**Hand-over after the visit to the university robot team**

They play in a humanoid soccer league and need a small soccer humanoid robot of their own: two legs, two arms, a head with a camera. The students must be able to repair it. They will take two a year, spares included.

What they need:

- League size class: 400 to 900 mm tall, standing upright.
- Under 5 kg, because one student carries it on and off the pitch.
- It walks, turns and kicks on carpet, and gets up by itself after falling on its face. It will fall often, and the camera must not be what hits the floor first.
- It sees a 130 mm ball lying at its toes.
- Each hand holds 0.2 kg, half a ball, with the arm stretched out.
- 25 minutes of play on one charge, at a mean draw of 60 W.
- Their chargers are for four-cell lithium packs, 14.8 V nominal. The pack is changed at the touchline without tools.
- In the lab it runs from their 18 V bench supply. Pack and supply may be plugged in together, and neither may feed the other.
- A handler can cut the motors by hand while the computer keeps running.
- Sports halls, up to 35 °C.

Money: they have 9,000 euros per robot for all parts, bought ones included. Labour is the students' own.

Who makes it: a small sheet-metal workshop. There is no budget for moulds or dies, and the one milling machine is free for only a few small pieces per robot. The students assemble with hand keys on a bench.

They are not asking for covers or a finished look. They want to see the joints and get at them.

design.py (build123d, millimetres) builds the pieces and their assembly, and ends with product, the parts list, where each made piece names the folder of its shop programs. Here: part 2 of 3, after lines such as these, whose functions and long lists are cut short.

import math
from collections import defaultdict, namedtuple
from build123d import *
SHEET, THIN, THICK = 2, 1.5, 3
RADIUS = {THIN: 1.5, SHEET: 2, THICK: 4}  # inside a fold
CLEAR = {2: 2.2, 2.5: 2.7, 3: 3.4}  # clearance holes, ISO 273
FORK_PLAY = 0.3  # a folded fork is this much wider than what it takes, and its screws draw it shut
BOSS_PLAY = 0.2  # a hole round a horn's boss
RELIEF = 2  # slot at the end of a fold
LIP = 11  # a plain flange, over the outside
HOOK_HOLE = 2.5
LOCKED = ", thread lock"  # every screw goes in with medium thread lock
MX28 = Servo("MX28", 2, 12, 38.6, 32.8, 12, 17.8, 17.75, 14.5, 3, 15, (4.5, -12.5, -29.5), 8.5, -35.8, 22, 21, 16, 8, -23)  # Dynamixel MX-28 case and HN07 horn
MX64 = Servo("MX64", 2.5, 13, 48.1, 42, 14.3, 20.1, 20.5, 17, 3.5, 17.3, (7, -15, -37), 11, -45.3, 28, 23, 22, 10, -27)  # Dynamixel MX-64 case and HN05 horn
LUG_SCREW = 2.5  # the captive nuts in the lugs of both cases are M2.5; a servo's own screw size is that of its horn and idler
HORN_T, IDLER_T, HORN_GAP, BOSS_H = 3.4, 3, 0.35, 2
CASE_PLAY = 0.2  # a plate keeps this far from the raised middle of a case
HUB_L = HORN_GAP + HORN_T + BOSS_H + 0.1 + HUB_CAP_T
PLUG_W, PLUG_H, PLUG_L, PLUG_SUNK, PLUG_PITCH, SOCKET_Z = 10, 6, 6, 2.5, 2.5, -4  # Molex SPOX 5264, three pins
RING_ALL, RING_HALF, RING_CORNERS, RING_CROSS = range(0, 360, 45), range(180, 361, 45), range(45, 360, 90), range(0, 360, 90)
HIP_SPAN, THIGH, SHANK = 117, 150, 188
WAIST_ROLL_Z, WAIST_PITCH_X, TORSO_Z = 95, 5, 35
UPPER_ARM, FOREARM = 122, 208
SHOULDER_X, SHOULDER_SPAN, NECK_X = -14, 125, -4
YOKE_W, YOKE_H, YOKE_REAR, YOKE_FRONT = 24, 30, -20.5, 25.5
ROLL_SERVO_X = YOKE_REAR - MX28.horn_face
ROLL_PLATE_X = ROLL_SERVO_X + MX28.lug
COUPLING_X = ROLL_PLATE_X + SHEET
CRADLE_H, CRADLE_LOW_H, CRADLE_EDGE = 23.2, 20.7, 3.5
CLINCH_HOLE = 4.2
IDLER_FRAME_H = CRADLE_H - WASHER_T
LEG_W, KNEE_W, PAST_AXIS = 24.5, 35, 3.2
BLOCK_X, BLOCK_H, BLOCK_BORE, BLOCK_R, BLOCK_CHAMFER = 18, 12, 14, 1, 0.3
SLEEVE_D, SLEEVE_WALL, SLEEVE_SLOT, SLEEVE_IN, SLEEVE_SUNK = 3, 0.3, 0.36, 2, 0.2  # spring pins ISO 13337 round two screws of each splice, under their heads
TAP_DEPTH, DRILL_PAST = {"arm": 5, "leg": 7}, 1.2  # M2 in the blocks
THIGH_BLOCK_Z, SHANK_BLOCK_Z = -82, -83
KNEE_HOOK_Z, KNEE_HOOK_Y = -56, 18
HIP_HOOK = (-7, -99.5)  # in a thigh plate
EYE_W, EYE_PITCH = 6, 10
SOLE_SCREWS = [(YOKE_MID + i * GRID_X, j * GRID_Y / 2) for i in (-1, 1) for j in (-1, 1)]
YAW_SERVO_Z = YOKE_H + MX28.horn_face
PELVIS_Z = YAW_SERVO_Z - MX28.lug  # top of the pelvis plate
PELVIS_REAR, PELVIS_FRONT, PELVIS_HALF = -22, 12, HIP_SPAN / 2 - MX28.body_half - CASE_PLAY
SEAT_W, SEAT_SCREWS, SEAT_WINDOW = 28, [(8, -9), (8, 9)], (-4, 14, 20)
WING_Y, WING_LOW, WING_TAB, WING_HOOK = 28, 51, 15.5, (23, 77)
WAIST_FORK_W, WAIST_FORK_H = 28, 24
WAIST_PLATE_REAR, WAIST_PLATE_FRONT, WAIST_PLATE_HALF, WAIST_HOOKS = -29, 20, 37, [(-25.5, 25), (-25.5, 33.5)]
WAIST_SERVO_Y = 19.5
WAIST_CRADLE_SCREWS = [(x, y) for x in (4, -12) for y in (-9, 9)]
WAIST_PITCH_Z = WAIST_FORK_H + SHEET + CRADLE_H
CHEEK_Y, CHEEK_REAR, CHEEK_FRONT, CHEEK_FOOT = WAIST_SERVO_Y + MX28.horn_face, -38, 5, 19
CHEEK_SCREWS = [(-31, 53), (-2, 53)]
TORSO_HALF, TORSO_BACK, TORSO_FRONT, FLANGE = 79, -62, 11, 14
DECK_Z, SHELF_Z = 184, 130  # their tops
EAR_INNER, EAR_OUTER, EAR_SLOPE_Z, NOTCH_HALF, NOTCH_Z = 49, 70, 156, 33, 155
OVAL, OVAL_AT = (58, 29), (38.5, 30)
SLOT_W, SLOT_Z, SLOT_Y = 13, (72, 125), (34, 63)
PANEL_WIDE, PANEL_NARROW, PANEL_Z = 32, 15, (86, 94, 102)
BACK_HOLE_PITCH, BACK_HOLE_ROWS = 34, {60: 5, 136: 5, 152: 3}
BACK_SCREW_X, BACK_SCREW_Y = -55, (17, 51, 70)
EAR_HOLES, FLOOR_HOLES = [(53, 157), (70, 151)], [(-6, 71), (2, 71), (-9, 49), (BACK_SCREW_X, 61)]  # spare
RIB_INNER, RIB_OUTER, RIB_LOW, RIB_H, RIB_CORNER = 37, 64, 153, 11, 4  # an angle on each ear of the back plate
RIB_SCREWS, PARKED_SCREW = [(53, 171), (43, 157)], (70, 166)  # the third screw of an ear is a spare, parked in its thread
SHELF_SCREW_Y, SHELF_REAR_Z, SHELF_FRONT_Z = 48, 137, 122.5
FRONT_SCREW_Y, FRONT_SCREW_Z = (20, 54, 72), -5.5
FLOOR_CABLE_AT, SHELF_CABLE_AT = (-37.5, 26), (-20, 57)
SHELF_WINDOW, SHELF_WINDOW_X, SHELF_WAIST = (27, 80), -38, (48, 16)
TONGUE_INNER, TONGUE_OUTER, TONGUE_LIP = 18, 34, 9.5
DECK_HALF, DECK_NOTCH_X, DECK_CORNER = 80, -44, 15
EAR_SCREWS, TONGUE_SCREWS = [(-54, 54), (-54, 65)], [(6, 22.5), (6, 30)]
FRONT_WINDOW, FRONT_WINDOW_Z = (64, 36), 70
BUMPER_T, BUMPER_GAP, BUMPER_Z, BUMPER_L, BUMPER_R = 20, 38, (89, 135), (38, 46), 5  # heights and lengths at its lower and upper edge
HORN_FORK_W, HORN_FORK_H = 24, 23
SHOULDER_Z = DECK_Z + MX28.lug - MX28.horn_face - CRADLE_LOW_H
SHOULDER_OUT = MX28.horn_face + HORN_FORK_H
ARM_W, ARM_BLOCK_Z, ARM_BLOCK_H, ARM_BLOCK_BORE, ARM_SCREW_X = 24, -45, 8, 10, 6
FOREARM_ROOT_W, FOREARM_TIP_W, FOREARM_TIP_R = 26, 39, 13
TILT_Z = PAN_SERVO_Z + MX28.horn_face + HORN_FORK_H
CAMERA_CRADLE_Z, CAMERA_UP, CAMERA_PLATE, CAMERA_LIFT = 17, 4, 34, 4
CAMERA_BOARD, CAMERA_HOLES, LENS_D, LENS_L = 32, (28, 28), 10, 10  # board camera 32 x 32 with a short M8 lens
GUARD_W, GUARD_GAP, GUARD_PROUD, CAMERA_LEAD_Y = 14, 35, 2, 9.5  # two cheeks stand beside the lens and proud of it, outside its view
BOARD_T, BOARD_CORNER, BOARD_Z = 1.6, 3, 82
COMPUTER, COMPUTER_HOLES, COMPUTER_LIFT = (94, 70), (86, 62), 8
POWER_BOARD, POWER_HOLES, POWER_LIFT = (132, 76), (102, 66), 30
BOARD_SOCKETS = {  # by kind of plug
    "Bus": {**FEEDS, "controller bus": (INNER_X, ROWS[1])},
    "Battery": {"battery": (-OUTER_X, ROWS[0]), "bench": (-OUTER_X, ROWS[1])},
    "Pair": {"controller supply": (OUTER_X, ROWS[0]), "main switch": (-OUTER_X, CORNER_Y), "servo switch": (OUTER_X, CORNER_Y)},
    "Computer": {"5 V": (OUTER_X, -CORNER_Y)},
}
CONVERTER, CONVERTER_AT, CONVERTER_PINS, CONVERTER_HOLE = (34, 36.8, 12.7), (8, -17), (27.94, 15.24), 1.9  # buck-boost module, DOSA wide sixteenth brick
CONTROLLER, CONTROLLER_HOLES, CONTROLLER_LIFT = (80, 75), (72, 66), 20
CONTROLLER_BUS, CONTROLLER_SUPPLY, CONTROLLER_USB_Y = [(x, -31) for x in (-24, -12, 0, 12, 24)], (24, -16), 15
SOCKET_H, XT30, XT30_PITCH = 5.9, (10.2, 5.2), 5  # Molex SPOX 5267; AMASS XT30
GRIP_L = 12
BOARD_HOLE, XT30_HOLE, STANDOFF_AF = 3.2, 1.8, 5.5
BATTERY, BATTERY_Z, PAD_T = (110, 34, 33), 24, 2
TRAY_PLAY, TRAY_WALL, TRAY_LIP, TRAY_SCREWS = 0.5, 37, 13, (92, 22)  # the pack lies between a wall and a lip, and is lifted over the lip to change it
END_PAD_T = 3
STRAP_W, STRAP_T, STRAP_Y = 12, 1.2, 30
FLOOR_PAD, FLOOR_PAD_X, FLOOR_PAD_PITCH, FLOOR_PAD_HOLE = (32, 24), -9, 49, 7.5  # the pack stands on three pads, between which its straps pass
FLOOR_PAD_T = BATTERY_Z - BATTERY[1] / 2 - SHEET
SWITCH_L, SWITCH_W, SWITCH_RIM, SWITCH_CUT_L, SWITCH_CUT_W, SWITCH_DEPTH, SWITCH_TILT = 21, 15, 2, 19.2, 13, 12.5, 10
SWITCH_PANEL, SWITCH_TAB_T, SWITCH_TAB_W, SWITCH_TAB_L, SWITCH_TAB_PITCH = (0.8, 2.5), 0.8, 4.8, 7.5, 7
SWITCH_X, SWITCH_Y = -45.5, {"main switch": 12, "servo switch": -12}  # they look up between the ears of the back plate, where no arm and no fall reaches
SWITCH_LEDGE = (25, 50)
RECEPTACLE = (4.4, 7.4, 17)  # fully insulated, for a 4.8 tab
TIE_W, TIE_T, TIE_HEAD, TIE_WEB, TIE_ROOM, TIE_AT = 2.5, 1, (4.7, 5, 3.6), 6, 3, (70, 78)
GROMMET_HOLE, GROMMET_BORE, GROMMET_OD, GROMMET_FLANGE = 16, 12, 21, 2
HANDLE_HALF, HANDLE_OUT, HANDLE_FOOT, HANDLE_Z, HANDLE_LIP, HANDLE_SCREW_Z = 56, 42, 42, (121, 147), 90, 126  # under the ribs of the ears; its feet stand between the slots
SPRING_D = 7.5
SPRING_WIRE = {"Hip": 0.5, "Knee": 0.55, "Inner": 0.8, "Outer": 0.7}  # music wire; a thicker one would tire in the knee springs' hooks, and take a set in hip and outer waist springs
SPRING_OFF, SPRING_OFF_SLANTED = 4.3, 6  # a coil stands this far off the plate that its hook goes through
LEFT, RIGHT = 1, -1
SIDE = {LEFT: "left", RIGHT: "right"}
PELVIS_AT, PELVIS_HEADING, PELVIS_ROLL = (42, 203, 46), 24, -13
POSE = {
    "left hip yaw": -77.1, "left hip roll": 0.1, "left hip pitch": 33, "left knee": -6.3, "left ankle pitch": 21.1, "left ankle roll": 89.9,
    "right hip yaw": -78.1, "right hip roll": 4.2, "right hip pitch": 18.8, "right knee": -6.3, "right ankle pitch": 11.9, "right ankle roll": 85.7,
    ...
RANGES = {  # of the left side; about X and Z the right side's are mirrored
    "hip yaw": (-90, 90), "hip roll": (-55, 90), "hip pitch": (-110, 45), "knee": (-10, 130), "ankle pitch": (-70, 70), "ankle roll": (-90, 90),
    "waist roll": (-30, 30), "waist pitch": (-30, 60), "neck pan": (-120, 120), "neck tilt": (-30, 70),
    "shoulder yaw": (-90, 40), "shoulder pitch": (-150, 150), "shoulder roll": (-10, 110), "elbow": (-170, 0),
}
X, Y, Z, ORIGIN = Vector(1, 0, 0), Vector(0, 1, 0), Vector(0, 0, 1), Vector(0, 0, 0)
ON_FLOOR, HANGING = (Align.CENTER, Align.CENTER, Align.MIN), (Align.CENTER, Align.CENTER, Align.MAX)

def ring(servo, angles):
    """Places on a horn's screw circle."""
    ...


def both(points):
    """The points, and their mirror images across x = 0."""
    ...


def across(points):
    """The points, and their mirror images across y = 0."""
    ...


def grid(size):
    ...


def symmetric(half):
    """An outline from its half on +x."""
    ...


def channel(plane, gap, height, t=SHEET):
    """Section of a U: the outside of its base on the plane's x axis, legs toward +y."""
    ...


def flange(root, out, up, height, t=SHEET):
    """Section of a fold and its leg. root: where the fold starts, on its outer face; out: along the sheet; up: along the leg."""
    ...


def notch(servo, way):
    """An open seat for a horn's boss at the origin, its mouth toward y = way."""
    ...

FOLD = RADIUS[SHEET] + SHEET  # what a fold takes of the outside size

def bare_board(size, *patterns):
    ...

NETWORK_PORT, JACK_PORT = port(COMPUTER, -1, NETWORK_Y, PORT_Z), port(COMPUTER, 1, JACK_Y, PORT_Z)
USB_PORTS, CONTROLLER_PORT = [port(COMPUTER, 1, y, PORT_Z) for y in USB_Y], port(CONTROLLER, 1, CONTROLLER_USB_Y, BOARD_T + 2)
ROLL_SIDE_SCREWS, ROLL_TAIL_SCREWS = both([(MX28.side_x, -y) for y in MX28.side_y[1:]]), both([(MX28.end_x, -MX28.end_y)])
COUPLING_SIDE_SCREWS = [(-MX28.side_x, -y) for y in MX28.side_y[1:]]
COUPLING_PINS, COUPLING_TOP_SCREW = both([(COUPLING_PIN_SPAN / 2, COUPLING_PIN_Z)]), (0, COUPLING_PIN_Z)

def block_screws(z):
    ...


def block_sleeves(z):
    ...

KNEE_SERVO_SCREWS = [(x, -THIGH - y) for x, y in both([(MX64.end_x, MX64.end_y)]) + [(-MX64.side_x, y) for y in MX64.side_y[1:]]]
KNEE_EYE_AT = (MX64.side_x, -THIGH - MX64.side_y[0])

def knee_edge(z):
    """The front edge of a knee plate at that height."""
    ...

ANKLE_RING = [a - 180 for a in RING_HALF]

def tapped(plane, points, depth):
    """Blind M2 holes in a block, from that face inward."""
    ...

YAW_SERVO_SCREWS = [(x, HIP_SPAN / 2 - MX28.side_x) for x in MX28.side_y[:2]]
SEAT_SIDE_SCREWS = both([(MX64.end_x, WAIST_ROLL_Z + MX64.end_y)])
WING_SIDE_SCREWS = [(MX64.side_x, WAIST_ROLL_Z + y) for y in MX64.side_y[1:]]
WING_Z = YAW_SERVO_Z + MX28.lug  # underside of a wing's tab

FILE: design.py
def make_pelvis_seat():
    """Stands on the pelvis plate, and holds the tail of the waist roll servo."""
    with BuildPart() as seat:
        extrude(channel(Plane.XZ, 2 * MX64.lug + FORK_PLAY, WAIST_ROLL_Z - MX64.body_tail - CASE_PLAY - PELVIS_Z), amount=SEAT_W / 2, both=True)
        with BuildSketch(Plane.YZ):
            with Locations([(y, z - PELVIS_Z) for y, z in SEAT_SIDE_SCREWS]):
                Circle(CLEAR[LUG_SCREW] / 2)
        extrude(amount=MX64.horn_face, both=True, mode=Mode.SUBTRACT)
        with BuildSketch():
            with Locations((SEAT_WINDOW[0], 0)):
                RectangleRounded(*SEAT_WINDOW[1:], 2)
            with Locations(SEAT_SCREWS):
                Circle(1)
        extrude(amount=SHEET, mode=Mode.SUBTRACT)
    return seat.part


def make_pelvis_wing():
    """A channel on one side of the waist roll servo, with a tab that reaches over to the hip yaw servo."""
    gap = 2 * MX64.lug + FORK_PLAY
    flat, top, case = gap / 2 - RADIUS[SHEET], WING_Z - RADIUS[SHEET], MX64.body_half + CASE_PLAY
    root, fold_top, neck = WING_Y - FOLD, top - RELIEF, flat - 2
    with BuildPart() as wing:
        with BuildSketch(Plane.XZ.offset(-WING_Y)):
            Polygon(*symmetric([(flat, WING_LOW), (flat, fold_top), (neck, fold_top), (neck, top)]), align=None)
        extrude(amount=SHEET)
        for s in SIDE:
            extrude(flange((s * flat, WING_Y, WING_LOW), X * s, -Y, FOLD), amount=fold_top - WING_LOW, dir=Z)
        with BuildSketch(Plane.YZ.offset(gap / 2), Plane.YZ.offset(-gap / 2 - SHEET)):
            Polygon((case, WING_LOW), (root, WING_LOW), (root, fold_top), (root - 3, fold_top + 3), (root - 3, WING_HOOK[1] - 7), (WING_HOOK[0] + 3, WING_HOOK[1] - 2),
                    (WING_HOOK[0] + 3, WING_HOOK[1] + 3), (root - 2, WING_HOOK[1] + 7), (case, WING_HOOK[1] + 7), align=None)
            with Locations(WING_SIDE_SCREWS):
                Circle(CLEAR[LUG_SCREW] / 2, mode=Mode.SUBTRACT)
            with Locations(WING_HOOK):
                Circle(HOOK_HOLE / 2, mode=Mode.SUBTRACT)
        extrude(amount=SHEET)
        extrude(flange((-neck, WING_Y - SHEET, top), Z, Y, FOLD), amount=2 * neck, dir=X)
        with BuildSketch(Plane.XY.offset(WING_Z)):
            Polygon(*symmetric([(neck, WING_Y + RADIUS[SHEET]), (neck, WING_Y + 5), (WING_TAB, WING_Y + 9), (WING_TAB, PELVIS_HALF)]), align=None)
            with Locations(both(YAW_SERVO_SCREWS)):
                Circle(CLEAR[LUG_SCREW] / 2, mode=Mode.SUBTRACT)
        extrude(amount=SHEET)
    return wing.part


def open_fork(s, width, height, base_holes, t=SHEET):
    """Slides over horn and idler of a servo whose axis is X; its base lies toward -z."""
    with BuildPart() as fork:
        extrude(channel(Plane((0, 0, -height), X, -Y), 2 * s.horn_face + FORK_PLAY, height + PAST_AXIS, t), amount=width / 2, both=True)
        fillet(fork.edges().filter_by(Axis.X).group_by(Axis.Z)[-1], 2)
        with BuildSketch(Plane.YZ):
            add(notch(s, 1))
            with Locations(ring(s, RING_HALF)):
                Circle(CLEAR[s.screw] / 2)
        extrude(amount=2 * s.horn_face, both=True, mode=Mode.SUBTRACT)
        with BuildSketch(Plane.XY.offset(-height)):
            for d, points in base_holes.items():
                with Locations(points):
                    Circle(d / 2)
        extrude(amount=t, mode=Mode.SUBTRACT)
    return fork.part


WAIST_SCREWS = [(WAIST_PITCH_X + x, WAIST_SERVO_Y + y) for x, y in WAIST_CRADLE_SCREWS]
WAIST_INNER_SCREWS = across([p for p in WAIST_SCREWS if p[1] < WAIST_SERVO_Y])
WAIST_OUTER_SCREWS = across([p for p in WAIST_SCREWS if p[1] > WAIST_SERVO_Y])


def make_waist_fork():
    """The horn drives only its rear leg, so its base takes the servo's 7.3 N m in torsion: 93 MPa."""
    return open_fork(MX64, WAIST_FORK_W, WAIST_FORK_H, {CLEAR[2]: WAIST_INNER_SCREWS}, THICK)


def make_waist_plate():
    with BuildPart() as plate:
        with BuildSketch():
            with Locations(((WAIST_PLATE_REAR + WAIST_PLATE_FRONT) / 2, 0)):
                RectangleRounded(WAIST_PLATE_FRONT - WAIST_PLATE_REAR, 2 * WAIST_PLATE_HALF, 3)
            with Locations((WAIST_PLATE_REAR, 0)):  # room for the leads
                RectangleRounded(14, 40, 3, mode=Mode.SUBTRACT)
            with Locations(across(WAIST_SCREWS)):
                Circle(CLEAR[2] / 2, mode=Mode.SUBTRACT)
            with Locations(across(WAIST_HOOKS)):
                Circle(HOOK_HOLE / 2, mode=Mode.SUBTRACT)
        extrude(amount=SHEET)
    return plate.part


def make_waist_cheek_left():
    """Joins a waist pitch horn, at the origin, to the torso's floor."""
    r, boss_r = RADIUS[THICK], MX28.horn_d / 2 + 1
    top = TORSO_Z - THICK - r
    with BuildPart() as cheek:
        with BuildSketch(Plane.XZ):
            Circle(boss_r)
            Polygon((CHEEK_REAR, top), (CHEEK_REAR, top - 3), (-boss_r * 0.7, -boss_r * 0.7), (boss_r, 0), (CHEEK_FRONT, top - 3), (CHEEK_FRONT, top), align=None)
            Circle((MX28.boss + BOSS_PLAY) / 2, mode=Mode.SUBTRACT)
            with Locations(ring(MX28, RING_ALL)):
                Circle(CLEAR[2] / 2, mode=Mode.SUBTRACT)
        extrude(amount=-THICK)
        extrude(flange((CHEEK_REAR, 0, top), Z, Y, CHEEK_FOOT, THICK), amount=CHEEK_FRONT - CHEEK_REAR, dir=X)
        with Locations([(x, y - CHEEK_Y, TORSO_Z) for x, y in CHEEK_SCREWS]):
            Hole(CLEAR[3] / 2, THICK)
    return cheek.part


def make_waist_cheek_right():
    return mirror(make_waist_cheek_left(), about=Plane.XZ)


# ================================================================ torso
BACK_SCREWS = across([(BACK_SCREW_X, y) for y in BACK_SCREW_Y])
FRONT_SCREWS = both([(y, FRONT_SCREW_Z) for y in FRONT_SCREW_Y])
SHELF_REAR_SCREWS, SHELF_FRONT_SCREWS = both([(SHELF_SCREW_Y, SHELF_REAR_Z)]), both([(y, SHELF_FRONT_Z) for y in (SHELF_SCREW_Y - 4, FRONT_SCREW_Y[-1])])
TRAY_SCREW_PLACES = [(y, BATTERY_Z + z) for y, z in grid(TRAY_SCREWS)]
DECK_UNDER = DECK_Z - THICK
HANDLE_SCREWS = both([(SHELF_SCREW_Y, HANDLE_SCREW_Z)])  # the handle's upper screws are those of the shelf


def on_front(pattern):
    """A board's holes on the front plate."""
    return [(y, BOARD_Z + z) for y, z in grid(pattern)]


def make_floor_plate():
    with BuildPart() as floor:
        with BuildSketch():
            with Locations((TORSO_BACK, 0)):
                Rectangle(TORSO_FRONT - FOLD - TORSO_BACK, 2 * TORSO_HALF, align=(Align.MIN, Align.CENTER))
            with Locations(BACK_SCREWS + across(FLOOR_HOLES)):
                Circle(CLEAR[2] / 2, mode=Mode.SUBTRACT)
            with Locations(across(CHEEK_SCREWS)):
                Circle(CLINCH_HOLE / 2, mode=Mode.SUBTRACT)
            with Locations(across([FLOOR_CABLE_AT])):
                Circle(GROMMET_HOLE / 2, mode=Mode.SUBTRACT)
        extrude(amount=SHEET)
        extrude(flange((TORSO_FRONT - FOLD, -TORSO_HALF, SHEET), X, -Z, LIP), amount=2 * TORSO_HALF, dir=Y)
        with Locations([Plane((TORSO_FRONT, y, z), z_dir=X) for y, z in FRONT_SCREWS]):
            Hole(1, SHEET)
    return floor.part


def make_back_plate():
    low, high = SHEET + FOLD, DECK_UNDER - FOLD
    with BuildPart() as back:
        with BuildSketch(Plane.YZ.offset(TORSO_BACK)):
            Polygon(*symmetric([(TORSO_HALF, low), (TORSO_HALF, EAR_SLOPE_Z), (EAR_OUTER, high), (EAR_INNER, high), (NOTCH_HALF, NOTCH_Z)]), align=None)
            with Locations(both([OVAL_AT])):
                SlotOverall(*OVAL, mode=Mode.SUBTRACT)
            with Locations(both([(y, sum(SLOT_Z) / 2) for y in SLOT_Y])):
                SlotOverall(SLOT_Z[1] - SLOT_Z[0], SLOT_W, rotation=90, mode=Mode.SUBTRACT)
            Polygon(*symmetric([(PANEL_WIDE / 2, PANEL_Z[0]), (PANEL_WIDE / 2, PANEL_Z[1]), (PANEL_NARROW / 2, PANEL_Z[1]), (PANEL_NARROW / 2, PANEL_Z[2])]), align=None, mode=Mode.SUBTRACT)
            for z, count in BACK_HOLE_ROWS.items():
                with Locations((0, z)):
                    with GridLocations(BACK_HOLE_PITCH, 0, count, 1):
                        Circle(CLEAR[2] / 2, mode=Mode.SUBTRACT)
            with Locations(SHELF_REAR_SCREWS + both(EAR_HOLES)):
                Circle(CLEAR[2] / 2, mode=Mode.SUBTRACT)
            with Locations(both([*RIB_SCREWS, PARKED_SCREW]) + HANDLE_SCREWS):
                Circle(1, mode=Mode.SUBTRACT)
        extrude(amount=SHEET)
        extrude(flange((TORSO_BACK, -TORSO_HALF, low), -Z, X, FLANGE), amount=2 * TORSO_HALF, dir=Y)
        for s in SIDE:
            extrude(flange((TORSO_BACK, s * EAR_INNER, high), Z, X, FLANGE - 1), amount=EAR_OUTER - EAR_INNER, dir=Y * s)
        with Locations([(x, y, 2 * SHEET) for x, y in BACK_SCREWS] + [(x, y, DECK_UNDER) for x, y in across(EAR_SCREWS)]):
            Hole(1, SHEET)
    return back.part


def make_ear_rib_left():
    """Stiffens an ear of the back plate, whose inner edge it follows; its leg stands out backward."""
    high, fold = DECK_UNDER - FOLD, RIB_OUTER - FOLD
    slope_z = NOTCH_Z + (high - NOTCH_Z) * (RIB_INNER - NOTCH_HALF) / (EAR_INNER - NOTCH_HALF)
    with BuildPart() as rib:
        with BuildSketch(Plane.YZ.offset(TORSO_BACK)):
            Polygon((RIB_INNER, RIB_LOW), (fold, RIB_LOW), (fold, high), (EAR_INNER, high), (RIB_INNER, slope_z), align=None)
            with Locations(*RIB_SCREWS, EAR_HOLES[0]):
                Circle(CLEAR[2] / 2, mode=Mode.SUBTRACT)
        extrude(amount=-SHEET)
        extrude(flange((TORSO_BACK, fold, RIB_LOW), Y, -X, RIB_H), amount=high - RIB_LOW, dir=Z)
        fillet(rib.edges().filter_by(Axis.Y).group_by(Axis.X)[0], RIB_CORNER)
    return rib.part


def make_ear_rib_right():
    return mirror(make_ear_rib_left(), about=Plane.XZ)


def make_handle():
    """The handler's hold: one strip with its feet turned in; the grip's lower edge is folded, so that it doesn't cut the fingers."""
    (low, high), rear = HANDLE_Z, TORSO_BACK - HANDLE_OUT
    with BuildPart() as handle:
        with BuildSketch(Plane.XY.offset(low)):
            with Locations((TORSO_BACK - HANDLE_OUT / 2, 0)):
                RectangleRounded(HANDLE_OUT, 2 * HANDLE_HALF, FOLD)
                RectangleRounded(HANDLE_OUT - 2 * SHEET, 2 * (HANDLE_HALF - SHEET), RADIUS[SHEET], mode=Mode.SUBTRACT)
            with Locations((TORSO_BACK, 0)):
                Rectangle(2 * FOLD, 2 * HANDLE_FOOT, mode=Mode.SUBTRACT)
        extrude(amount=high - low)
        with BuildSketch(Plane.YZ.offset(TORSO_BACK)):
            with Locations(SHELF_REAR_SCREWS + HANDLE_SCREWS):
                Circle(CLEAR[2] / 2)
        extrude(amount=-SHEET, mode=Mode.SUBTRACT)
        with Locations([(rear + SHEET / 2, s * (HANDLE_LIP + RELIEF) / 2, low) for s in SIDE]):
            Box(2 * SHEET, RELIEF, 2, mode=Mode.SUBTRACT)
        extrude(flange((rear, -HANDLE_LIP / 2, low), -Z, X, LIP), amount=HANDLE_LIP, dir=Y)
        fillet(handle.edges(Select.LAST).filter_by(Axis.Z).group_by(Axis.X)[-1], 3)
    return handle.part


def make_front_plate():
    """Carries the boards, the battery and the bumpers; its two tongues hold the deck."""
    high = DECK_UNDER - FOLD
    with BuildPart() as front:
        with BuildSketch(Plane.YZ.offset(TORSO_FRONT)):
            Polygon(*symmetric([(TORSO_HALF, SHEET - LIP), (TORSO_HALF, SHELF_Z), (TONGUE_OUTER + 6, SHELF_Z), (TONGUE_OUTER, SHELF_Z + 6), (TONGUE_OUTER, high),
                                (TONGUE_INNER, high), (TONGUE_INNER, SHELF_Z + 14), (TONGUE_INNER - 6, SHELF_Z + 8)]), align=None)
            fillet(vertices().filter_by(lambda v: abs(v.X) == TORSO_HALF), 3)
            with Locations((0, FRONT_WINDOW_Z)):
                RectangleRounded(*FRONT_WINDOW, 10, mode=Mode.SUBTRACT)
            with Locations(FRONT_SCREWS + SHELF_FRONT_SCREWS + TRAY_SCREW_PLACES):
                Circle(CLEAR[2] / 2, mode=Mode.SUBTRACT)
            with Locations(on_front(COMPUTER_HOLES) + on_front(POWER_HOLES)):
                Circle(CLEAR[3] / 2, mode=Mode.SUBTRACT)
            with Locations(both([(STRAP_Y, BATTERY_Z + s * (BATTERY[1] / 2 + 1)) for s in SIDE])):
                Rectangle(STRAP_W + 2, 2, mode=Mode.SUBTRACT)
            with Locations([(TIE_AT[0], TIE_AT[1] + s * (TIE_WEB / 2 + 1)) for s in SIDE]):
                Rectangle(TIE_W + 1.5, 2, mode=Mode.SUBTRACT)
        extrude(amount=SHEET)
        for s in SIDE:
            extrude(flange((TORSO_FRONT + SHEET, s * TONGUE_INNER, high), Z, -X, TONGUE_LIP), amount=TONGUE_OUTER - TONGUE_INNER, dir=Y * s)
        with Locations([(x, y, DECK_UNDER) for x, y in across(TONGUE_SCREWS)]):
            Hole(1, SHEET)
    return front.part


def make_shelf():
    """A Z between back and front plate, under the shoulders; the middle of its rear flange rises to a ledge for the switches."""
    rear, front, back = TORSO_BACK + SHEET + FOLD, TORSO_FRONT - FOLD, TORSO_BACK + SHEET
    ledge_l, ledge_w = SWITCH_LEDGE
    with BuildPart() as shelf:
        with BuildSketch(Plane.XY.offset(SHELF_Z - SHEET)):
            with Locations((rear, 0)):
                Rectangle(front - rear, 2 * TORSO_HALF, align=(Align.MIN, Align.CENTER))
            with Locations((SHELF_WINDOW_X, 0)):
                RectangleRounded(*SHELF_WINDOW, 6, mode=Mode.SUBTRACT)
            with Locations(across([SHELF_CABLE_AT])):
                Circle(GROMMET_HOLE / 2, mode=Mode.SUBTRACT)
            with Locations(across([((rear + front) / 2, TORSO_HALF)])):  # room for the arms
                SlotOverall(*SHELF_WAIST, mode=Mode.SUBTRACT)
        extrude(amount=SHEET)
        extrude(flange((rear, -TORSO_HALF, SHELF_Z - SHEET), -X, Z, LIP + 1), amount=2 * TORSO_HALF, dir=Y)
        extrude(flange((front, -TORSO_HALF, SHELF_Z), X, -Z, LIP), amount=2 * TORSO_HALF, dir=Y)
        with BuildSketch(Plane.YZ.offset(back)):
            with Locations((0, NOTCH_Z - FOLD)):
                Rectangle(ledge_w, NOTCH_Z - SHELF_REAR_Z - FOLD, align=(Align.CENTER, Align.MAX))
        extrude(amount=SHEET)
        extrude(flange((back, -ledge_w / 2, NOTCH_Z - FOLD), Z, X, ledge_l), amount=ledge_w, dir=Y)
        with Locations([(SWITCH_X, y, NOTCH_Z) for y in SWITCH_Y.values()]):
            Box(SWITCH_CUT_W, SWITCH_CUT_L + 0.2, SHEET, align=HANGING, mode=Mode.SUBTRACT)
        with Locations([Plane((back, y, z), z_dir=-X) for y, z in SHELF_REAR_SCREWS] + [Plane((TORSO_FRONT, y, z), z_dir=X) for y, z in SHELF_FRONT_SCREWS]):
            Hole(1, SHEET)
    return shelf.part


SHOULDER_SERVO_SCREWS = [(SHOULDER_X + x, SHOULDER_SPAN / 2 + y) for x, y in both([(MX28.side_x, y) for y in MX28.side_y[::2]])]
PAN_SERVO_SCREWS = across([(NECK_X + x, MX28.side_x) for x in MX28.side_y[::2]])


def make_deck():
    """The top of the torso: the two shoulder yaw servos and the neck pan servo stand in its windows. A side fall bends it, so it is of thick, hard plate."""
    case_w, case_l = 2 * (MX28.body_half + CASE_PLAY), MX28.head + MX28.body_tail + 2 * CASE_PLAY
    middle = (MX28.head - MX28.body_tail) / 2
    rear_x, front_x = SHOULDER_X - MX28.width_half - 2, TORSO_FRONT + SHEET
    half = [(DECK_NOTCH_X, NOTCH_HALF), (TORSO_BACK + SHEET, EAR_INNER), (TORSO_BACK + SHEET, EAR_OUTER), (rear_x - 6, EAR_OUTER), (rear_x, DECK_HALF),
            (2 * SHOULDER_X - rear_x, DECK_HALF), (2 * SHOULDER_X - rear_x, TONGUE_OUTER + 6), (front_x, TONGUE_OUTER)]
    with BuildPart() as deck:
        with BuildSketch():
            Polygon(*[(x, -y) for x, y in half], *half[::-1], align=None)
            fillet(vertices().filter_by(lambda v: abs(v.Y) == DECK_HALF and v.X > SHOULDER_X), DECK_CORNER)  # the shoulder forks swing past
            with Locations((NECK_X + middle, 0)):
                RectangleRounded(case_l, case_w, 2, mode=Mode.SUBTRACT)
            with Locations(across([(SHOULDER_X, SHOULDER_SPAN / 2 + middle)])):
                RectangleRounded(case_w, case_l, 2, mode=Mode.SUBTRACT)
            with Locations(across(SHOULDER_SERVO_SCREWS) + PAN_SERVO_SCREWS):
                Circle(CLEAR[LUG_SCREW] / 2, mode=Mode.SUBTRACT)
            with Locations(across(EAR_SCREWS + TONGUE_SCREWS)):
                Circle(CLEAR[2] / 2, mode=Mode.SUBTRACT)
        extrude(amount=THICK)
    return deck.part


TRAY_HALF = BATTERY[0] / 2 + END_PAD_T + TRAY_PLAY  # inside


def make_battery_tray():
    """Stops the pack at both ends in a side fall: the wall at +x, the lip at -x."""
    flat = TRAY_HALF - RADIUS[SHEET]
    with BuildPart() as tray:
        with BuildSketch():
            Rectangle(2 * flat, BATTERY[1])
            with Locations(grid(TRAY_SCREWS)):
                Circle(1, mode=Mode.SUBTRACT)
        extrude(amount=SHEET)
        for s, height in ((1, TRAY_WALL), (-1, TRAY_LIP)):
            extrude(flange((s * flat, -BATTERY[1] / 2, 0), X * s, Z, height), amount=BATTERY[1], dir=Y)
            fillet(tray.edges(Select.LAST).filter_by(Axis.X).group_by(Axis.Z)[-1], 3)
    return tray.part


def foam_pad(length, thickness):
    with BuildPart() as pad:
        with BuildSketch():
            RectangleRounded(length, BATTERY[1], 3)
        extrude(amount=thickness)
    return pad.part


def make_battery_pad():
    return foam_pad(BATTERY[0], PAD_T)


def make_wall_pad():
    return foam_pad(TRAY_WALL - FOLD, END_PAD_T)


def make_lip_pad():
    return foam_pad(TRAY_LIP - FOLD, END_PAD_T)


def make_floor_pad():
    """Firm foam under the pack, which it keeps 3.5 above the clinch nut in its hole; the middle one's hole is spare."""
    nut_x, nut_y = CHEEK_SCREWS[-1]
    with BuildPart() as pad:
        with BuildSketch():
            RectangleRounded(*FLOOR_PAD, 3)
            with Locations((nut_x - FLOOR_PAD_X, nut_y - FLOOR_PAD_PITCH)):
                Circle(FLOOR_PAD_HOLE / 2, mode=Mode.SUBTRACT)
        extrude(amount=FLOOR_PAD_T)
    return pad.part

def make_bumper():
    """A block of firm closed-cell foam: x forward from the front plate, y up the chest."""
    with BuildPart() as bumper:
        with BuildSketch():
            Polygon((0, BUMPER_Z[0]), *zip(BUMPER_L, BUMPER_Z), (0, BUMPER_Z[1]), align=None)
            fillet(vertices().filter_by(lambda v: v.X > 0), BUMPER_R)
        extrude(amount=BUMPER_T)
    return bumper.part


def make_power_board():
    with BuildPart() as board:
        extrude(bare_board(POWER_BOARD, POWER_HOLES, CONTROLLER_HOLES), amount=BOARD_T)
        with Locations(list(BOARD_SOCKETS["Battery"].values())):
            with GridLocations(XT30_PITCH, 0, 2, 1):
                Hole(XT30_HOLE / 2)
        with Locations(CONVERTER_AT):
            with Locations(grid(CONVERTER_PINS)):
                Hole(CONVERTER_HOLE / 2)
    return board.part


# ================================================================ arms and head
def make_horn_fork():
    return open_fork(MX28, HORN_FORK_W, HORN_FORK_H, {MX28.boss + BOSS_PLAY: [(0, 0)], CLEAR[2]: ring(MX28, RING_CORNERS)})


ARM_TAB_SERVO_SCREWS, ARM_TAB_BLOCK_SCREWS = both([(MX28.end_x, MX28.end_y)]), both([(MX28.end_x, ARM_BLOCK_Z)])
ARM_PLATE_BLOCK_SCREWS = both([(ARM_SCREW_X, ARM_BLOCK_Z)])
ELBOW_SERVO_SCREWS = both([(MX28.end_x, -UPPER_ARM - MX28.end_y), (MX28.side_x, -UPPER_ARM - MX28.side_y[2])])


def make_arm_tab():
    top, low = -MX28.body_tail - CASE_PLAY, ARM_BLOCK_Z - ARM_BLOCK_H / 2
    with BuildPart() as tab:
        with BuildSketch():
            with Locations((0, (top + low) / 2)):
                RectangleRounded(ARM_W, top - low, 1.5)
            with Locations(ARM_TAB_SERVO_SCREWS):
                Circle(CLEAR[LUG_SCREW] / 2, mode=Mode.SUBTRACT)
            with Locations(ARM_TAB_BLOCK_SCREWS):
                Circle(CLEAR[2] / 2, mode=Mode.SUBTRACT)
        extrude(amount=SHEET)
    return tab.part


def make_arm_block():
    with BuildPart() as block:
        with BuildSketch():
            RectangleRounded(2 * MX28.lug, 2 * MX28.lug, BLOCK_R)
            Circle(ARM_BLOCK_BORE / 2, mode=Mode.SUBTRACT)
        extrude(amount=ARM_BLOCK_H / 2, both=True)
        chamfer(block.faces().filter_by(Axis.Z).edges(), BLOCK_CHAMFER)
        for s in SIDE:
            add(tapped(Plane(X * (s * MX28.lug), Y, X * s), both([(MX28.end_x, 0)]), TAP_DEPTH["arm"]), mode=Mode.SUBTRACT)
            add(tapped(Plane(Y * (s * MX28.lug), X, Y * s), both([(ARM_SCREW_X, 0)]), TAP_DEPTH["arm"]), mode=Mode.SUBTRACT)
    return block.part


def make_arm_plate():
    case, tail = MX28.body_half + CASE_PLAY, MX28.body_tail + CASE_PLAY - UPPER_ARM
    low = -UPPER_ARM - MX28.side_y[2] - 3.2
    with BuildPart() as plate:
        with BuildSketch():
            Polygon(*symmetric([(case, tail), (case, low), (MX28.width_half, low), (MX28.width_half, tail + 2), (ARM_W / 2, tail + 12), (ARM_W / 2, ARM_BLOCK_Z + ARM_BLOCK_H / 2)]), align=None)
            with Locations(ELBOW_SERVO_SCREWS):
                Circle(CLEAR[LUG_SCREW] / 2, mode=Mode.SUBTRACT)
            with Locations(ARM_PLATE_BLOCK_SCREWS):
                Circle(CLEAR[2] / 2, mode=Mode.SUBTRACT)
        extrude(amount=SHEET)
    return plate.part


CAMERA_SCREWS = [(x, y + CAMERA_UP) for x, y in grid(CAMERA_HOLES)]


def make_camera_plate():
    """Goes from the cradle's screw circle to the four holes of the camera's board; its two cheeks guard the lens."""
    flat, height = GUARD_GAP / 2 - RADIUS[SHEET], SHEET + CAMERA_LIFT + BOARD_T + LENS_L + GUARD_PROUD
    with BuildPart() as plate:
        with BuildSketch():
            with Locations((0, CAMERA_UP)):
                RectangleRounded(CAMERA_PLATE, CAMERA_PLATE, 3)
                with Locations(both([(CAMERA_PLATE / 2, 0)])):
                    Rectangle(CAMERA_PLATE - 2 * flat + 2, GUARD_W + 2 * RELIEF, mode=Mode.SUBTRACT)
                Rectangle(2 * flat, GUARD_W)
            Circle((MX28.boss + BOSS_PLAY) / 2, mode=Mode.SUBTRACT)
            with Locations(ring(MX28, RING_CORNERS) + CAMERA_SCREWS):
                Circle(1, mode=Mode.SUBTRACT)
        extrude(amount=SHEET)
        for s in SIDE:
            extrude(flange((s * flat, CAMERA_UP - GUARD_W / 2, 0), X * s, Z, height), amount=GUARD_W, dir=Y)
        fillet(plate.edges().filter_by(Axis.X).group_by(Axis.Z)[-1], 6)
    return plate.part


def make_forearm():
    with BuildPart() as forearm:
        with BuildSketch():
            Polygon(*symmetric([(FOREARM_TIP_W / 2, -FOREARM), (FOREARM_ROOT_W / 2, 0)]), align=None)
            fillet(vertices().group_by(Axis.Y)[0], FOREARM_TIP_R)
            Circle(FOREARM_ROOT_W / 2)
            Circle((MX28.boss + BOSS_PLAY) / 2, mode=Mode.SUBTRACT)
            with Locations(ring(MX28, RING_CORNERS)):
                Circle(CLEAR[2] / 2, mode=Mode.SUBTRACT)
        extrude(amount=THICK)
    return forearm.part


def seat(origin, z, x):
    return Plane(origin, x_dir=x, z_dir=z).location


def point(place, at=ORIGIN):
    return (place * Pos(Vector(at))).position


def way(place, along=Z):
    return point(place, along) - place.position


Joint = namedtuple("Joint", "parent child frame axis range")
FRAME = {"pelvis": Pos(PELVIS_AT) * Rot(Z=PELVIS_HEADING) * seat(ORIGIN, Y, -Z) * Rot(Z=PELVIS_ROLL)}
JOINTS = {}


def hang(side, name, parent, child, origin, axis):
    low, high = RANGES[name]
    if side == RIGHT and axis != Y:
        low, high = -high, -low
    name = f"{SIDE[side]} {name}" if side else name
    FRAME[child] = FRAME[parent] * Location(Vector(origin), axis, POSE[name])
    JOINTS[name] = Joint(parent, child, FRAME[child], axis, (low, high))


hang(0, "waist roll", "pelvis", "waist", Z * WAIST_ROLL_Z, X)
hang(0, "waist pitch", "waist", "torso", (WAIST_PITCH_X, 0, WAIST_PITCH_Z), Y)
FRAME["torso"] *= Pos(Z * TORSO_Z)
hang(0, "neck pan", "torso", "neck", (NECK_X, 0, TILT_Z), Z)
hang(0, "neck tilt", "neck", "head", ORIGIN, Y)
FRAME.update(dict.fromkeys(SWITCH_Y, FRAME["torso"]))
for s, n in SIDE.items():
    hang(s, "hip yaw", "pelvis", f"{n} hip yoke", Y * (s * HIP_SPAN / 2), Z)
    hang(s, "hip roll", f"{n} hip yoke", f"{n} hip block", ORIGIN, X)
    hang(s, "hip pitch", f"{n} hip block", f"{n} thigh", ORIGIN, Y)
    hang(s, "knee", f"{n} thigh", f"{n} shank", Z * -THIGH, Y)
    hang(s, "ankle pitch", f"{n} shank", f"{n} ankle block", Z * -SHANK, Y)
    hang(s, "ankle roll", f"{n} ankle block", f"{n} foot", ORIGIN, X)
    hang(s, "shoulder yaw", "torso", f"{n} shoulder", (SHOULDER_X, s * SHOULDER_SPAN / 2, SHOULDER_Z), Z)
    hang(s, "shoulder pitch", f"{n} shoulder", f"{n} shoulder fork", ORIGIN, Y)
    hang(s, "shoulder roll", f"{n} shoulder fork", f"{n} upper arm", Y * (s * SHOULDER_OUT), X)
    hang(s, "elbow", f"{n} upper arm", f"{n} forearm", Z * -UPPER_ARM, Y)


# ================================================================ springs: the two ends of each coil
def spring_ends(s):
    n, beside = SIDE[s], SPRING_D / 2 + 1
    inner, outer = (Vector(x, s * y, WAIST_FORK_H - 2.5) for x, y in WAIST_HOOKS)
    ends = {
        f"Hip spring {n}": [((f"{n} hip block", (ROLL_SERVO_X - MX28.lug - SPRING_OFF, k * (MX28.side_x + beside), MX28.side_y[2] - HOOK_HOLE)),  # hooked in the roll servo's last lug
                             (f"{n} thigh", (HIP_HOOK[0], k * (MX64.lug - SPRING_OFF_SLANTED), HIP_HOOK[1]))) for k in SIDE],
        "Knee spring": [((f"{n} thigh", (KNEE_EYE_AT[0] + EYE_PITCH, k * KNEE_HOOK_Y, KNEE_EYE_AT[1] - EYE_W / 2 - 1)),
                         (f"{n} shank", (knee_edge(KNEE_HOOK_Z) + 1 + SPRING_OFF, k * KNEE_HOOK_Y, KNEE_HOOK_Z - 1))) for k in SIDE],
        f"Inner waist spring {n}": [(("pelvis", (-MX64.lug - SHEET - SPRING_OFF, s * WING_HOOK[0], WING_HOOK[1] - 3)), ("waist", inner))],
        f"Outer waist spring {n}": [(("pelvis", (MX28.side_y[2] - EYE_PITCH, s * YAW_SERVO_SCREWS[0][1], WING_Z + SHEET + 2)), ("waist", outer))],
    }
    return [(piece, *[(body, point(FRAME[body], at)) for body, at in pair]) for piece, pairs in ends.items() for pair in pairs]


SPRINGS = spring_ends(LEFT) + spring_ends(RIGHT)
SPRING_FITTED = {piece: round((b[1] - a[1]).length, 1) for piece, a, b in SPRINGS}


def make_spring(piece):
    with BuildPart() as coil:
        Cylinder(SPRING_D / 2, SPRING_FITTED[piece], align=ON_FLOOR)
        Hole(SPRING_D / 2 - SPRING_WIRE[piece.split()[0]])
    return coil.part


# ================================================================ putting it together
places, bodies, joins, drives = defaultdict(list), {name: [] for name in FRAME}, [], defaultdict(list)
End = namedtuple("End", "body place pitch")  # where a lead leaves a plug or pad: along z, its wires in a row along y
ends = {}
FLIP, QUARTER = Rot(X=180), Rot(Z=90)


def put(piece, body, place):
    places[piece].append(FRAME[body] * place)
    bodies[body].append(name := f"{piece}-{len(places[piece])}")
    return name


def step(names, body, along, travel=30):
    return {"put": names, "from": way(FRAME[body], Vector(along)), "travel": travel}


def fit(piece, body, place, along=None, travel=30):
    """One piece, which comes along its own z unless another way is given."""
    return step([put(piece, body, place)], body, way(place) if along is None else along, travel)


def screws(piece, body, face, points):
    """Screws whose heads bear on that face."""
    return step([put(piece + LOCKED, body, face * Pos(x, y)) for x, y in points], body, way(face), 12)


def group(name, steps, body, along, travel=60):
    return [{"group": name, "steps": steps}, step([f"@{name}"], body, along, travel)]


def side_face(s, offset, z=0):
    """A face that looks to the left or right, its y upward."""
    return seat((0, s * offset, z), Y * s, X * -s)


def end_face(s, offset):
    """A face that looks forward or back, its y upward."""
    return seat((s * offset, 0, 0), X * s, Y * s)


def forward(s, points):
    """Points (X, Z) of a link, on the side face s."""
    return [(-s * x, y) for x, y in points]


def facing(place):
    looks = {"front": X, "rear": -X, "left": Y, "right": -Y, "top": Z, "bottom": -Z}
    return max(looks, key=lambda name: looks[name].dot(way(place)))


def plug(piece, name, body, place, socket, length=GRIP_L, pitch=PLUG_PITCH):
    ends[name] = End(body, place * Pos(Z * length), pitch)
    push = fit(piece, body, place, travel=18 if length == GRIP_L else 8)
    joins.append([push["put"][0], socket, "press"])
    return push


def servo(kind, joint, origin, axis, tail, carrier="parent", idler=False, key=None):
    """A servo with the plugs of its leads, and its idler; the case sits on the joint's parent or child, origin in that link's frame."""
    j = JOINTS[joint]
    case_on, horn_on = (j.parent, j.child) if carrier == "parent" else (j.child, j.parent)
    place = seat(origin, axis, axis.cross(tail))
    turned = FRAME[horn_on].inverse() * FRAME[case_on] * place * Rot(Z=POSE[joint] * axis.dot(j.axis) * (1 if carrier == "parent" else -1))
    unit = [put(f"{kind.name} case", case_on, place), put(f"{kind.name} horn", horn_on, turned)]
    drives[joint] += unit
    steps = [{"put": unit}]
    for k in SIDE:
        socket = place * seat((k * (kind.body_half - PLUG_SUNK), kind.socket_y, SOCKET_Z), X * k, Z)
        if (name := f"{key or joint} {facing(socket)}") in LEAD_ENDS:
            steps.append(plug("Bus plug", name, case_on, socket, unit[0], PLUG_L))
    if idler:
        hub = place * FLIP * Pos(Z * (kind.horn_face - HORN_T - HORN_GAP))
        pair = [put(f"{kind.name} idler hub", case_on, hub), put(f"{kind.name} idler disc", horn_on, turned * FLIP * Pos(Z * kind.horn_face))]
        steps += [step(pair, case_on, -axis, 10), screws("Idler screw", case_on, hub * Pos(Z * HUB_L), [(0, 0)])]
    return steps


def cradle_screws(body, place, height, t=THIN):
    return [screws("Black screw M2.5x5", body, place * side_face(s, MX28.lug + FORK_PLAY / 2 + t), forward(s, [(x, height - MX28.side_x) for x in MX28.side_y[:2]])) for s in SIDE]


def fork_screws(kind, piece, body, place, t=SHEET):
    return [screws(piece, body, place * end_face(s, kind.horn_face + FORK_PLAY / 2 + t), ring(kind, RING_HALF)) for s in SIDE]


def eye(body, face, at, angle):
    return [fit("Spring eye", body, face * Pos(at) * Rot(Z=angle), travel=8), screws("Screw M2.5x5", body, face * Pos(Z * SHEET), [at])]


def lined_block(piece, body, z, half, plates):
    """A leg's block with its bush, and with the sleeves that stand through so many plates."""
    steps = [fit(piece, body, Pos(Z * z)), fit("Cable bush", body, Pos(Z * (z + BLOCK_H / 2)), travel=14)]
    for k in SIDE:
        floor = side_face(k, half - SLEEVE_IN - SLEEVE_SUNK)
        steps.append(step([put(f"Sleeve 3x{SLEEVE_IN + plates * SHEET}", body, floor * Pos(at)) for at in block_sleeves(z)], body, Y * k, 10))
    joins.extend([name, steps[0]["put"][0], "press"] for pressed in steps[1:] for name in pressed["put"])
    return steps


def pitch_unit(s, joint, body, upright, carrier):
    """The pitch servo of a hip or ankle, with its coupling plate and idler frame; upright turns the block's tails up the z axis."""
    tail = way(upright)
    frame = upright * seat(X * IDLER_FRAME_H, -X, -Z)
    frame_steps = [fit("Hip idler frame" if carrier == "parent" else "Idler frame", body, frame), fit("Clinch nut", body, frame * Pos(Z * THIN), travel=10)]
    joins.append([frame_steps[1]["put"][0], frame_steps[0]["put"][0], "press"])
    return [*servo(MX28, joint, ORIGIN, Y * -s, tail, carrier, idler=True),
            *group(f"{joint} idler frame", frame_steps, body, X, 20), *cradle_screws(body, frame, IDLER_FRAME_H),
            fit("Coupling plate", body, upright, -X),
            *[screws("Black screw M2.5x5", body, upright * side_face(k, MX28.lug + FORK_PLAY / 2 + SHEET), forward(k, COUPLING_SIDE_SCREWS)) for k in SIDE]]


def roll_unit(joint, body, upright, carrier):
    """The roll servo of a hip or ankle with its plate, whose side screws the pitch servo covers later."""
    return [*servo(MX28, joint, X * ROLL_SERVO_X, X, way(upright), carrier), fit("Roll plate", body, upright, X, 10),
            screws("Black screw M2.5x5", body, upright * end_face(1, COUPLING_X), ROLL_SIDE_SCREWS)]


def roll_horn_screws(body, upright):
    return screws("Black screw M2x5", body, upright * end_face(1, YOKE_REAR + SHEET), ring(MX28, RING_ALL))


def close_block(block, yoke, upright):
    """The pins and screws that join the servos, and the idler outside the yoke's front leg."""
    web, hub, disc = upright * end_face(1, COUPLING_X + SHEET), end_face(1, CRADLE_H), end_face(-1, -YOKE_FRONT)
    pins = [put(f"Sleeve 3x{2 * SHEET}", block, upright * end_face(1, ROLL_PLATE_X) * Pos(at)) for at in COUPLING_PINS]
    joins.extend([pin, plate, "press"] for pin in pins for plate in bodies[block] if plate.startswith(("Roll plate", "Coupling plate")))
    return [step(pins, block, X, 10), screws("Black screw M2.5x8", block, web, ROLL_TAIL_SCREWS), screws("Black screw M2.5x5", block, web, [COUPLING_TOP_SCREW]),
            fit("Washer", block, end_face(1, IDLER_FRAME_H), travel=10),
            step([put("Roll idler hub", block, hub), put("Roll idler disc", yoke, disc)], block, X, 10),
            screws("Idler screw", block, hub * Pos(Z * HUB_L), [(0, 0)]),
            screws("Screw M2x5", yoke, end_face(1, YOKE_FRONT + IDLER_T), ring(MX28, RING_CROSS))]


def leg(s):
    """From the hip pitch servo to the ankle's yoke. Blocks and servos are laid on the left plates, and the right plates close them: no fork is pushed over a servo."""
    n = SIDE[s]
    hip, thigh, shank, ankle, foot = (f"{n} {link}" for link in ("hip block", "thigh", "shank", "ankle block", "foot"))
    steps = servo(MX64, f"{n} knee", Z * -THIGH, Y * -s, Z, idler=True)
    for k in SIDE:
        steps += [fit(f"Thigh plate {SIDE[k]}", thigh, side_face(k, MX64.lug)), screws("Screw M2.5x5", thigh, side_face(k, MX64.lug + SHEET), forward(k, KNEE_SERVO_SCREWS))]
        steps += eye(thigh, side_face(k, MX64.lug), *forward(k, [KNEE_EYE_AT]), 90 + k * 90)
        if k == LEFT:
            steps += group(f"{n} thigh block", lined_block("Thigh block", thigh, THIGH_BLOCK_Z, MX64.lug, 3), thigh, -Y)
    for k in SIDE:
        steps += [fit("Thigh shim", thigh, side_face(k, MX64.lug + SHEET, THIGH_BLOCK_Z)), fit("Hip plate", thigh, side_face(k, MX28.horn_face)),
                  screws("Screw M2x12", thigh, side_face(k, MX28.horn_face + SHEET), block_screws(THIGH_BLOCK_Z))]
        if k == LEFT:
            steps += group(f"{n} hip pitch unit", pitch_unit(s, f"{n} hip pitch", hip, FLIP, "parent"), thigh, -Y)
        steps.append(screws("Button screw M2x5", thigh, side_face(k, MX28.horn_face + SHEET), ring(MX28, RING_ALL)))  # low heads pass under the yaw horn's screws as the hip rolls
    block = lined_block("Shank block", shank, SHANK_BLOCK_Z, MX28.horn_face, 2)
    for k in SIDE:
        plates = [fit("Ankle plate", shank, side_face(k, MX28.horn_face, -SHANK)), fit(f"Knee plate {SIDE[k]}", shank, side_face(k, MX64.horn_face)),
                  screws("Screw M2x10", shank, side_face(k, MX64.horn_face + SHEET), block_screws(SHANK_BLOCK_Z))]
        steps += group(f"{n} shank", block + plates, shank, Y) if k == LEFT else plates
        steps.append(screws("Screw M2.5x5", shank, side_face(k, MX64.horn_face + SHEET), ring(MX64, RING_HALF)))
        if k == LEFT:
            steps += group(f"{n} ankle pitch unit", pitch_unit(s, f"{n} ankle pitch", ankle, Location(), "child"), shank, -Y)
        steps.append(screws("Black screw M2x5", shank, side_face(k, MX28.horn_face + SHEET, -SHANK), ring(MX28, ANKLE_RING)))
    roll = [*roll_unit(f"{n} ankle roll", ankle, Location(), "parent"), fit("Yoke", foot, Location(), X, 10), roll_horn_screws(foot, Location())]
    return [*steps, *group(f"{n} ankle roll unit", roll, ankle, -Z, 70), *close_block(ankle, foot, Location())]


def sole(s):
    foot, place = f"{SIDE[s]} foot", Pos(Z * (-YOKE_H - SHEET))
    return [fit(f"Foot {SIDE[s]}", foot, place, -Z), screws("Sole screw", foot, place * FLIP, SOLE_SCREWS)]


def hip(s):
    """Hangs a leg on its yaw horn."""
    n = SIDE[s]
    yoke, block = f"{n} hip yoke", f"{n} hip block"
    roll = roll_unit(f"{n} hip roll", block, FLIP, "child")
    return [fit("Yoke", yoke, FLIP, -Z), screws("Black screw M2x5", yoke, FLIP * Pos(Z * (SHEET - YOKE_H)), ring(MX28, RING_ALL)),
            {"group": f"{n} hip roll unit", "steps": roll},
            {"put": [f"@{n} hip roll unit"], "path": [way(FRAME[block], X * -5), way(FRAME[block], Y * -70)]},
            roll_horn_screws(yoke, FLIP), *group(f"{n} leg", leg(s), block, -Z, 80), *close_block(block, yoke, FLIP)]


def pelvis():
    lug_face = MX64.lug + FORK_PLAY / 2 + SHEET
    under = Pos(Z * (PELVIS_Z - SHEET)) * FLIP
    steps = [*servo(MX64, "waist roll", Z * WAIST_ROLL_Z, -X, -Z, idler=True), fit("Pelvis seat", "pelvis", Pos(Z * PELVIS_Z), -Z)]
    steps += [fit("Pelvis wing", "pelvis", Rot(Z=90 - 90 * s), Y * s) for s in SIDE]
    steps += [screws("Screw M2.5x5", "pelvis", end_face(k, lug_face), SEAT_SIDE_SCREWS + both(WING_SIDE_SCREWS)) for k in SIDE]
    steps += [fit("Pelvis plate", "pelvis", Pos(Z * (PELVIS_Z - SHEET)), -Z), screws("Screw M2x4", "pelvis", under, SEAT_SCREWS)]
    for s, n in SIDE.items():
        steps += group(f"{n} hip yaw servo", servo(MX28, f"{n} hip yaw", (0, s * HIP_SPAN / 2, YAW_SERVO_Z), -Z, -X), "pelvis", Y * s)
        steps += eye("pelvis", Pos(Z * WING_Z), (MX28.side_y[2], s * YAW_SERVO_SCREWS[0][1]), 180)
    return steps + [screws("Screw M2.5x5", "pelvis", face, across(YAW_SERVO_SCREWS)) for face in (under, Pos(Z * (WING_Z + SHEET)))]


def waist():
    steps = [fit("Waist plate", "waist", Pos(Z * WAIST_FORK_H))]
    for s, n in SIDE.items():
        place = Pos(WAIST_PITCH_X, s * WAIST_SERVO_Y, WAIST_FORK_H + SHEET)
        unit = [*servo(MX28, "waist pitch", (WAIST_PITCH_X, s * WAIST_SERVO_Y, WAIST_PITCH_Z), Y * s, -X, key=f"{n} waist pitch"),
                fit("Waist cradle", "waist", place, -Z), *cradle_screws("waist", place, CRADLE_H, SHEET)]
        steps += group(f"{n} waist servo", unit, "waist", Z)
    steps += [screws("Screw M2x4", "waist", Pos(Z * WAIST_FORK_H) * FLIP, WAIST_OUTER_SCREWS), fit("Waist fork", "waist", FLIP, -Z),
              screws("Screw M2x8", "waist", Pos(Z * (WAIST_FORK_H - THICK)) * FLIP, WAIST_INNER_SCREWS)]
    for s, n in SIDE.items():
        steps += [fit(f"Waist cheek {n}", "torso", Pos(0, s * CHEEK_Y, -TORSO_Z), Y * s),
                  screws("Black screw M2x6", "torso", side_face(s, CHEEK_Y + THICK, -TORSO_Z), ring(MX28, RING_ALL))]
    floor = [fit("Floor plate", "torso", Location()), *[fit("Grommet", "torso", Pos(*at, SHEET), travel=10) for at in across([FLOOR_CABLE_AT])]]
    for at in across(CHEEK_SCREWS):
        floor.append(fit("Clinch nut", "torso", Pos(*at, SHEET), travel=10))
        joins.append([floor[-1]["put"][0], "Floor plate-1", "press"])
    for n in (1, 0, -1):
        place = Pos(FLOOR_PAD_X, n * FLOOR_PAD_PITCH, SHEET)
        floor.append(fit("Floor pad", "torso", place if n >= 0 else place * Pos(Z * FLOOR_PAD_T) * FLIP, Z, 10))
        joins.append([floor[-1]["put"][0], "Floor plate-1", "glue"])
    return steps + [*group("floor", floor, "torso", Z), screws("Button screw M3x6", "torso", Pos(Z * -THICK) * FLIP, across(CHEEK_SCREWS))]


INSIDE = seat((TORSO_FRONT, 0, BOARD_Z), -X, -Y)  # the inner face of the front plate, amid the boards
COMPUTER_SEAT, POWER_SEAT = INSIDE * Pos(Z * COMPUTER_LIFT), INSIDE * Pos(Z * POWER_LIFT)
CONTROLLER_SEAT = POWER_SEAT * Pos(Z * (BOARD_T + CONTROLLER_LIFT))
TRAY_SEAT = INSIDE * Pos(0, BATTERY_Z - BOARD_Z)
BATTERY_SEAT = TRAY_SEAT * Pos(Z * (SHEET + PAD_T))
OUTSIDE = end_face(1, TORSO_FRONT + SHEET)
SWITCH_SEATS = {name: seat((SWITCH_X, y, NOTCH_Z), Z, Y) for name, y in SWITCH_Y.items()}


def posts(base, thickness, pattern, length):
    return [step([put(f"Standoff M3x{length}", "torso", base * Pos(p)) for p in grid(pattern)], "torso", -X, 40),
            screws("Button screw M3x5", "torso", base * FLIP * Pos(Z * thickness), grid(pattern))]


def board_screws(place, pattern):
    return screws("Button screw M3x5", "torso", place * Pos(Z * BOARD_T), grid(pattern))


def power_board():
    """The board with its sockets and the controller's posts."""
    top = POWER_SEAT * Pos(Z * BOARD_T)
    steps, plugs = [fit("Power board", "torso", POWER_SEAT), fit("Converter", "torso", top * Pos(CONVERTER_AT), travel=15)], []
    joins.append(["Converter-1", "Power board-1", "solder"])
    for kind, sockets in BOARD_SOCKETS.items():
        floor, length, pitch = (10, 6, XT30_PITCH) if kind == "Battery" else (SOCKET_H - PLUG_SUNK, PLUG_L, PLUG_PITCH)
        for name, at in sockets.items():
            place = top * Pos(at) * QUARTER
            steps.append(fit(f"{kind} socket", "torso", place, travel=10))
            joins.append([socket := steps[-1]["put"][0], "Power board-1", "solder"])
            plugs.append(plug(f"{kind} plug", f"board {name}", "torso", place * Pos(Z * floor), socket, length, pitch))
    return [*group("power board", steps + posts(top, BOARD_T, CONTROLLER_HOLES, CONTROLLER_LIFT), "torso", -X), board_screws(POWER_SEAT, POWER_HOLES), *plugs]


def battery_tray():
    steps = [fit("Battery tray", "torso", TRAY_SEAT), fit("Battery pad", "torso", TRAY_SEAT * Pos(Z * SHEET), travel=40)]
    for piece, s, height in (("Wall pad", 1, TRAY_WALL), ("Lip pad", -1, TRAY_LIP)):
        steps.append(fit(piece, "torso", TRAY_SEAT * seat((s * TRAY_HALF, 0, (height + FOLD) / 2), X * -s, Z)))
    joins.extend([pad["put"][0], "Battery tray-1", "glue"] for pad in steps[1:])
    return [*group("battery tray", steps, "torso", -X), screws("Screw M2x4", "torso", OUTSIDE, TRAY_SCREW_PLACES)]


def battery():
    """In from the open left side, and forward behind the lip."""
    steps = [{"put": [put("Battery", "torso", BATTERY_SEAT)], "path": [way(FRAME["torso"], X * (FOLD - TRAY_LIP - 0.5)), way(FRAME["torso"], Y * 140)]}]
    ends["battery"] = End("torso", BATTERY_SEAT * seat((-BATTERY[0] / 2, 0, BATTERY[2] / 2), -X, Y), XT30_PITCH)
    for s in SIDE:
        steps.append({"put": [strap := put("Battery strap", "torso", BATTERY_SEAT * Pos(X * (s * STRAP_Y)))], "in_place": "threaded"})
        joins.extend([[strap, "Battery-1", "tie"], [strap, "Front plate-1", "tie"]])
    return steps


def shelf():
    """The shelf with its grommets; each switch drops in with its lead on."""
    steps = [fit("Shelf", "torso", Location()), *[fit("Grommet", "torso", Pos(*at, SHELF_Z), travel=10) for at in across([SHELF_CABLE_AT])]]
    for name, place in SWITCH_SEATS.items():
        switch, tabs = [step([put("Switch housing", "torso", place), put("Switch rocker", name, place)], "torso", Z)], place * Pos(Z * -SWITCH_DEPTH)
        switch.append(step([put("Receptacle", "torso", tabs * Pos(X * x) * FLIP) for x in (0, SWITCH_TAB_PITCH)], "torso", -Z, 10))
        housing = switch[0]["put"][0]
        joins.extend([[housing, "Shelf-1", "snap"], *[[receptacle, housing, "press"] for receptacle in switch[1]["put"]]])
        ends[name] = End("torso", tabs * Pos(SWITCH_TAB_PITCH / 2, 0, -RECEPTACLE[2]) * QUARTER * FLIP, SWITCH_TAB_PITCH)
        steps += group(f"{name} with its lead", switch, "torso", Z, 40)
    return [{"group": "shelf", "steps": steps}, {"put": ["@shelf"], "path": [way(FRAME["torso"], X * -12), way(FRAME["torso"], Z * 80)]}]


def chest():
    """The front plate with the electrics and the bumpers."""
    on_controller = CONTROLLER_SEAT * Pos(Z * (BOARD_T + SOCKET_H - PLUG_SUNK))
    steps = [fit("Front plate", "torso", Location()), *battery_tray(), *posts(INSIDE, SHEET, COMPUTER_HOLES, COMPUTER_LIFT), *posts(INSIDE, SHEET, POWER_HOLES, POWER_LIFT),
             fit("Computer", "torso", COMPUTER_SEAT, travel=40), board_screws(COMPUTER_SEAT, COMPUTER_HOLES),
             plug("Network plug", "computer network", "torso", COMPUTER_SEAT * NETWORK_PORT, "Computer-1"), plug("Barrel plug", "computer supply", "torso", COMPUTER_SEAT * JACK_PORT, "Computer-1"),
             *[plug(piece, f"computer USB {n}", "torso", COMPUTER_SEAT * place, "Computer-1") for n, (piece, place) in enumerate(zip(("WLAN stick", "USB plug", "USB plug"), USB_PORTS))],
             *power_board(), fit("Controller", "torso", CONTROLLER_SEAT), board_screws(CONTROLLER_SEAT, CONTROLLER_HOLES),
             plug("Mini USB plug", "controller USB", "torso", CONTROLLER_SEAT * CONTROLLER_PORT, "Controller-1"),
             plug("Bus plug", "controller bus", "torso", on_controller * Pos(CONTROLLER_BUS[-1]) * QUARTER, "Controller-1", PLUG_L),
             plug("Pair plug", "controller supply", "torso", on_controller * Pos(CONTROLLER_SUPPLY) * QUARTER, "Controller-1", PLUG_L)]
    for y in (BUMPER_GAP / 2 + BUMPER_T, -BUMPER_GAP / 2):
        steps.append(fit("Bumper", "torso", seat((TORSO_FRONT + SHEET, y, 0), -Y, X), X))
        joins.append([steps[-1]["put"][0], "Front plate-1", "glue"])
    joins.append(["Cable tie-1", "Front plate-1", "tie"])
    return steps + [{"put": [put("Cable tie", "torso", seat((TORSO_FRONT, *TIE_AT), -X, -Y))], "in_place": "threaded"}]
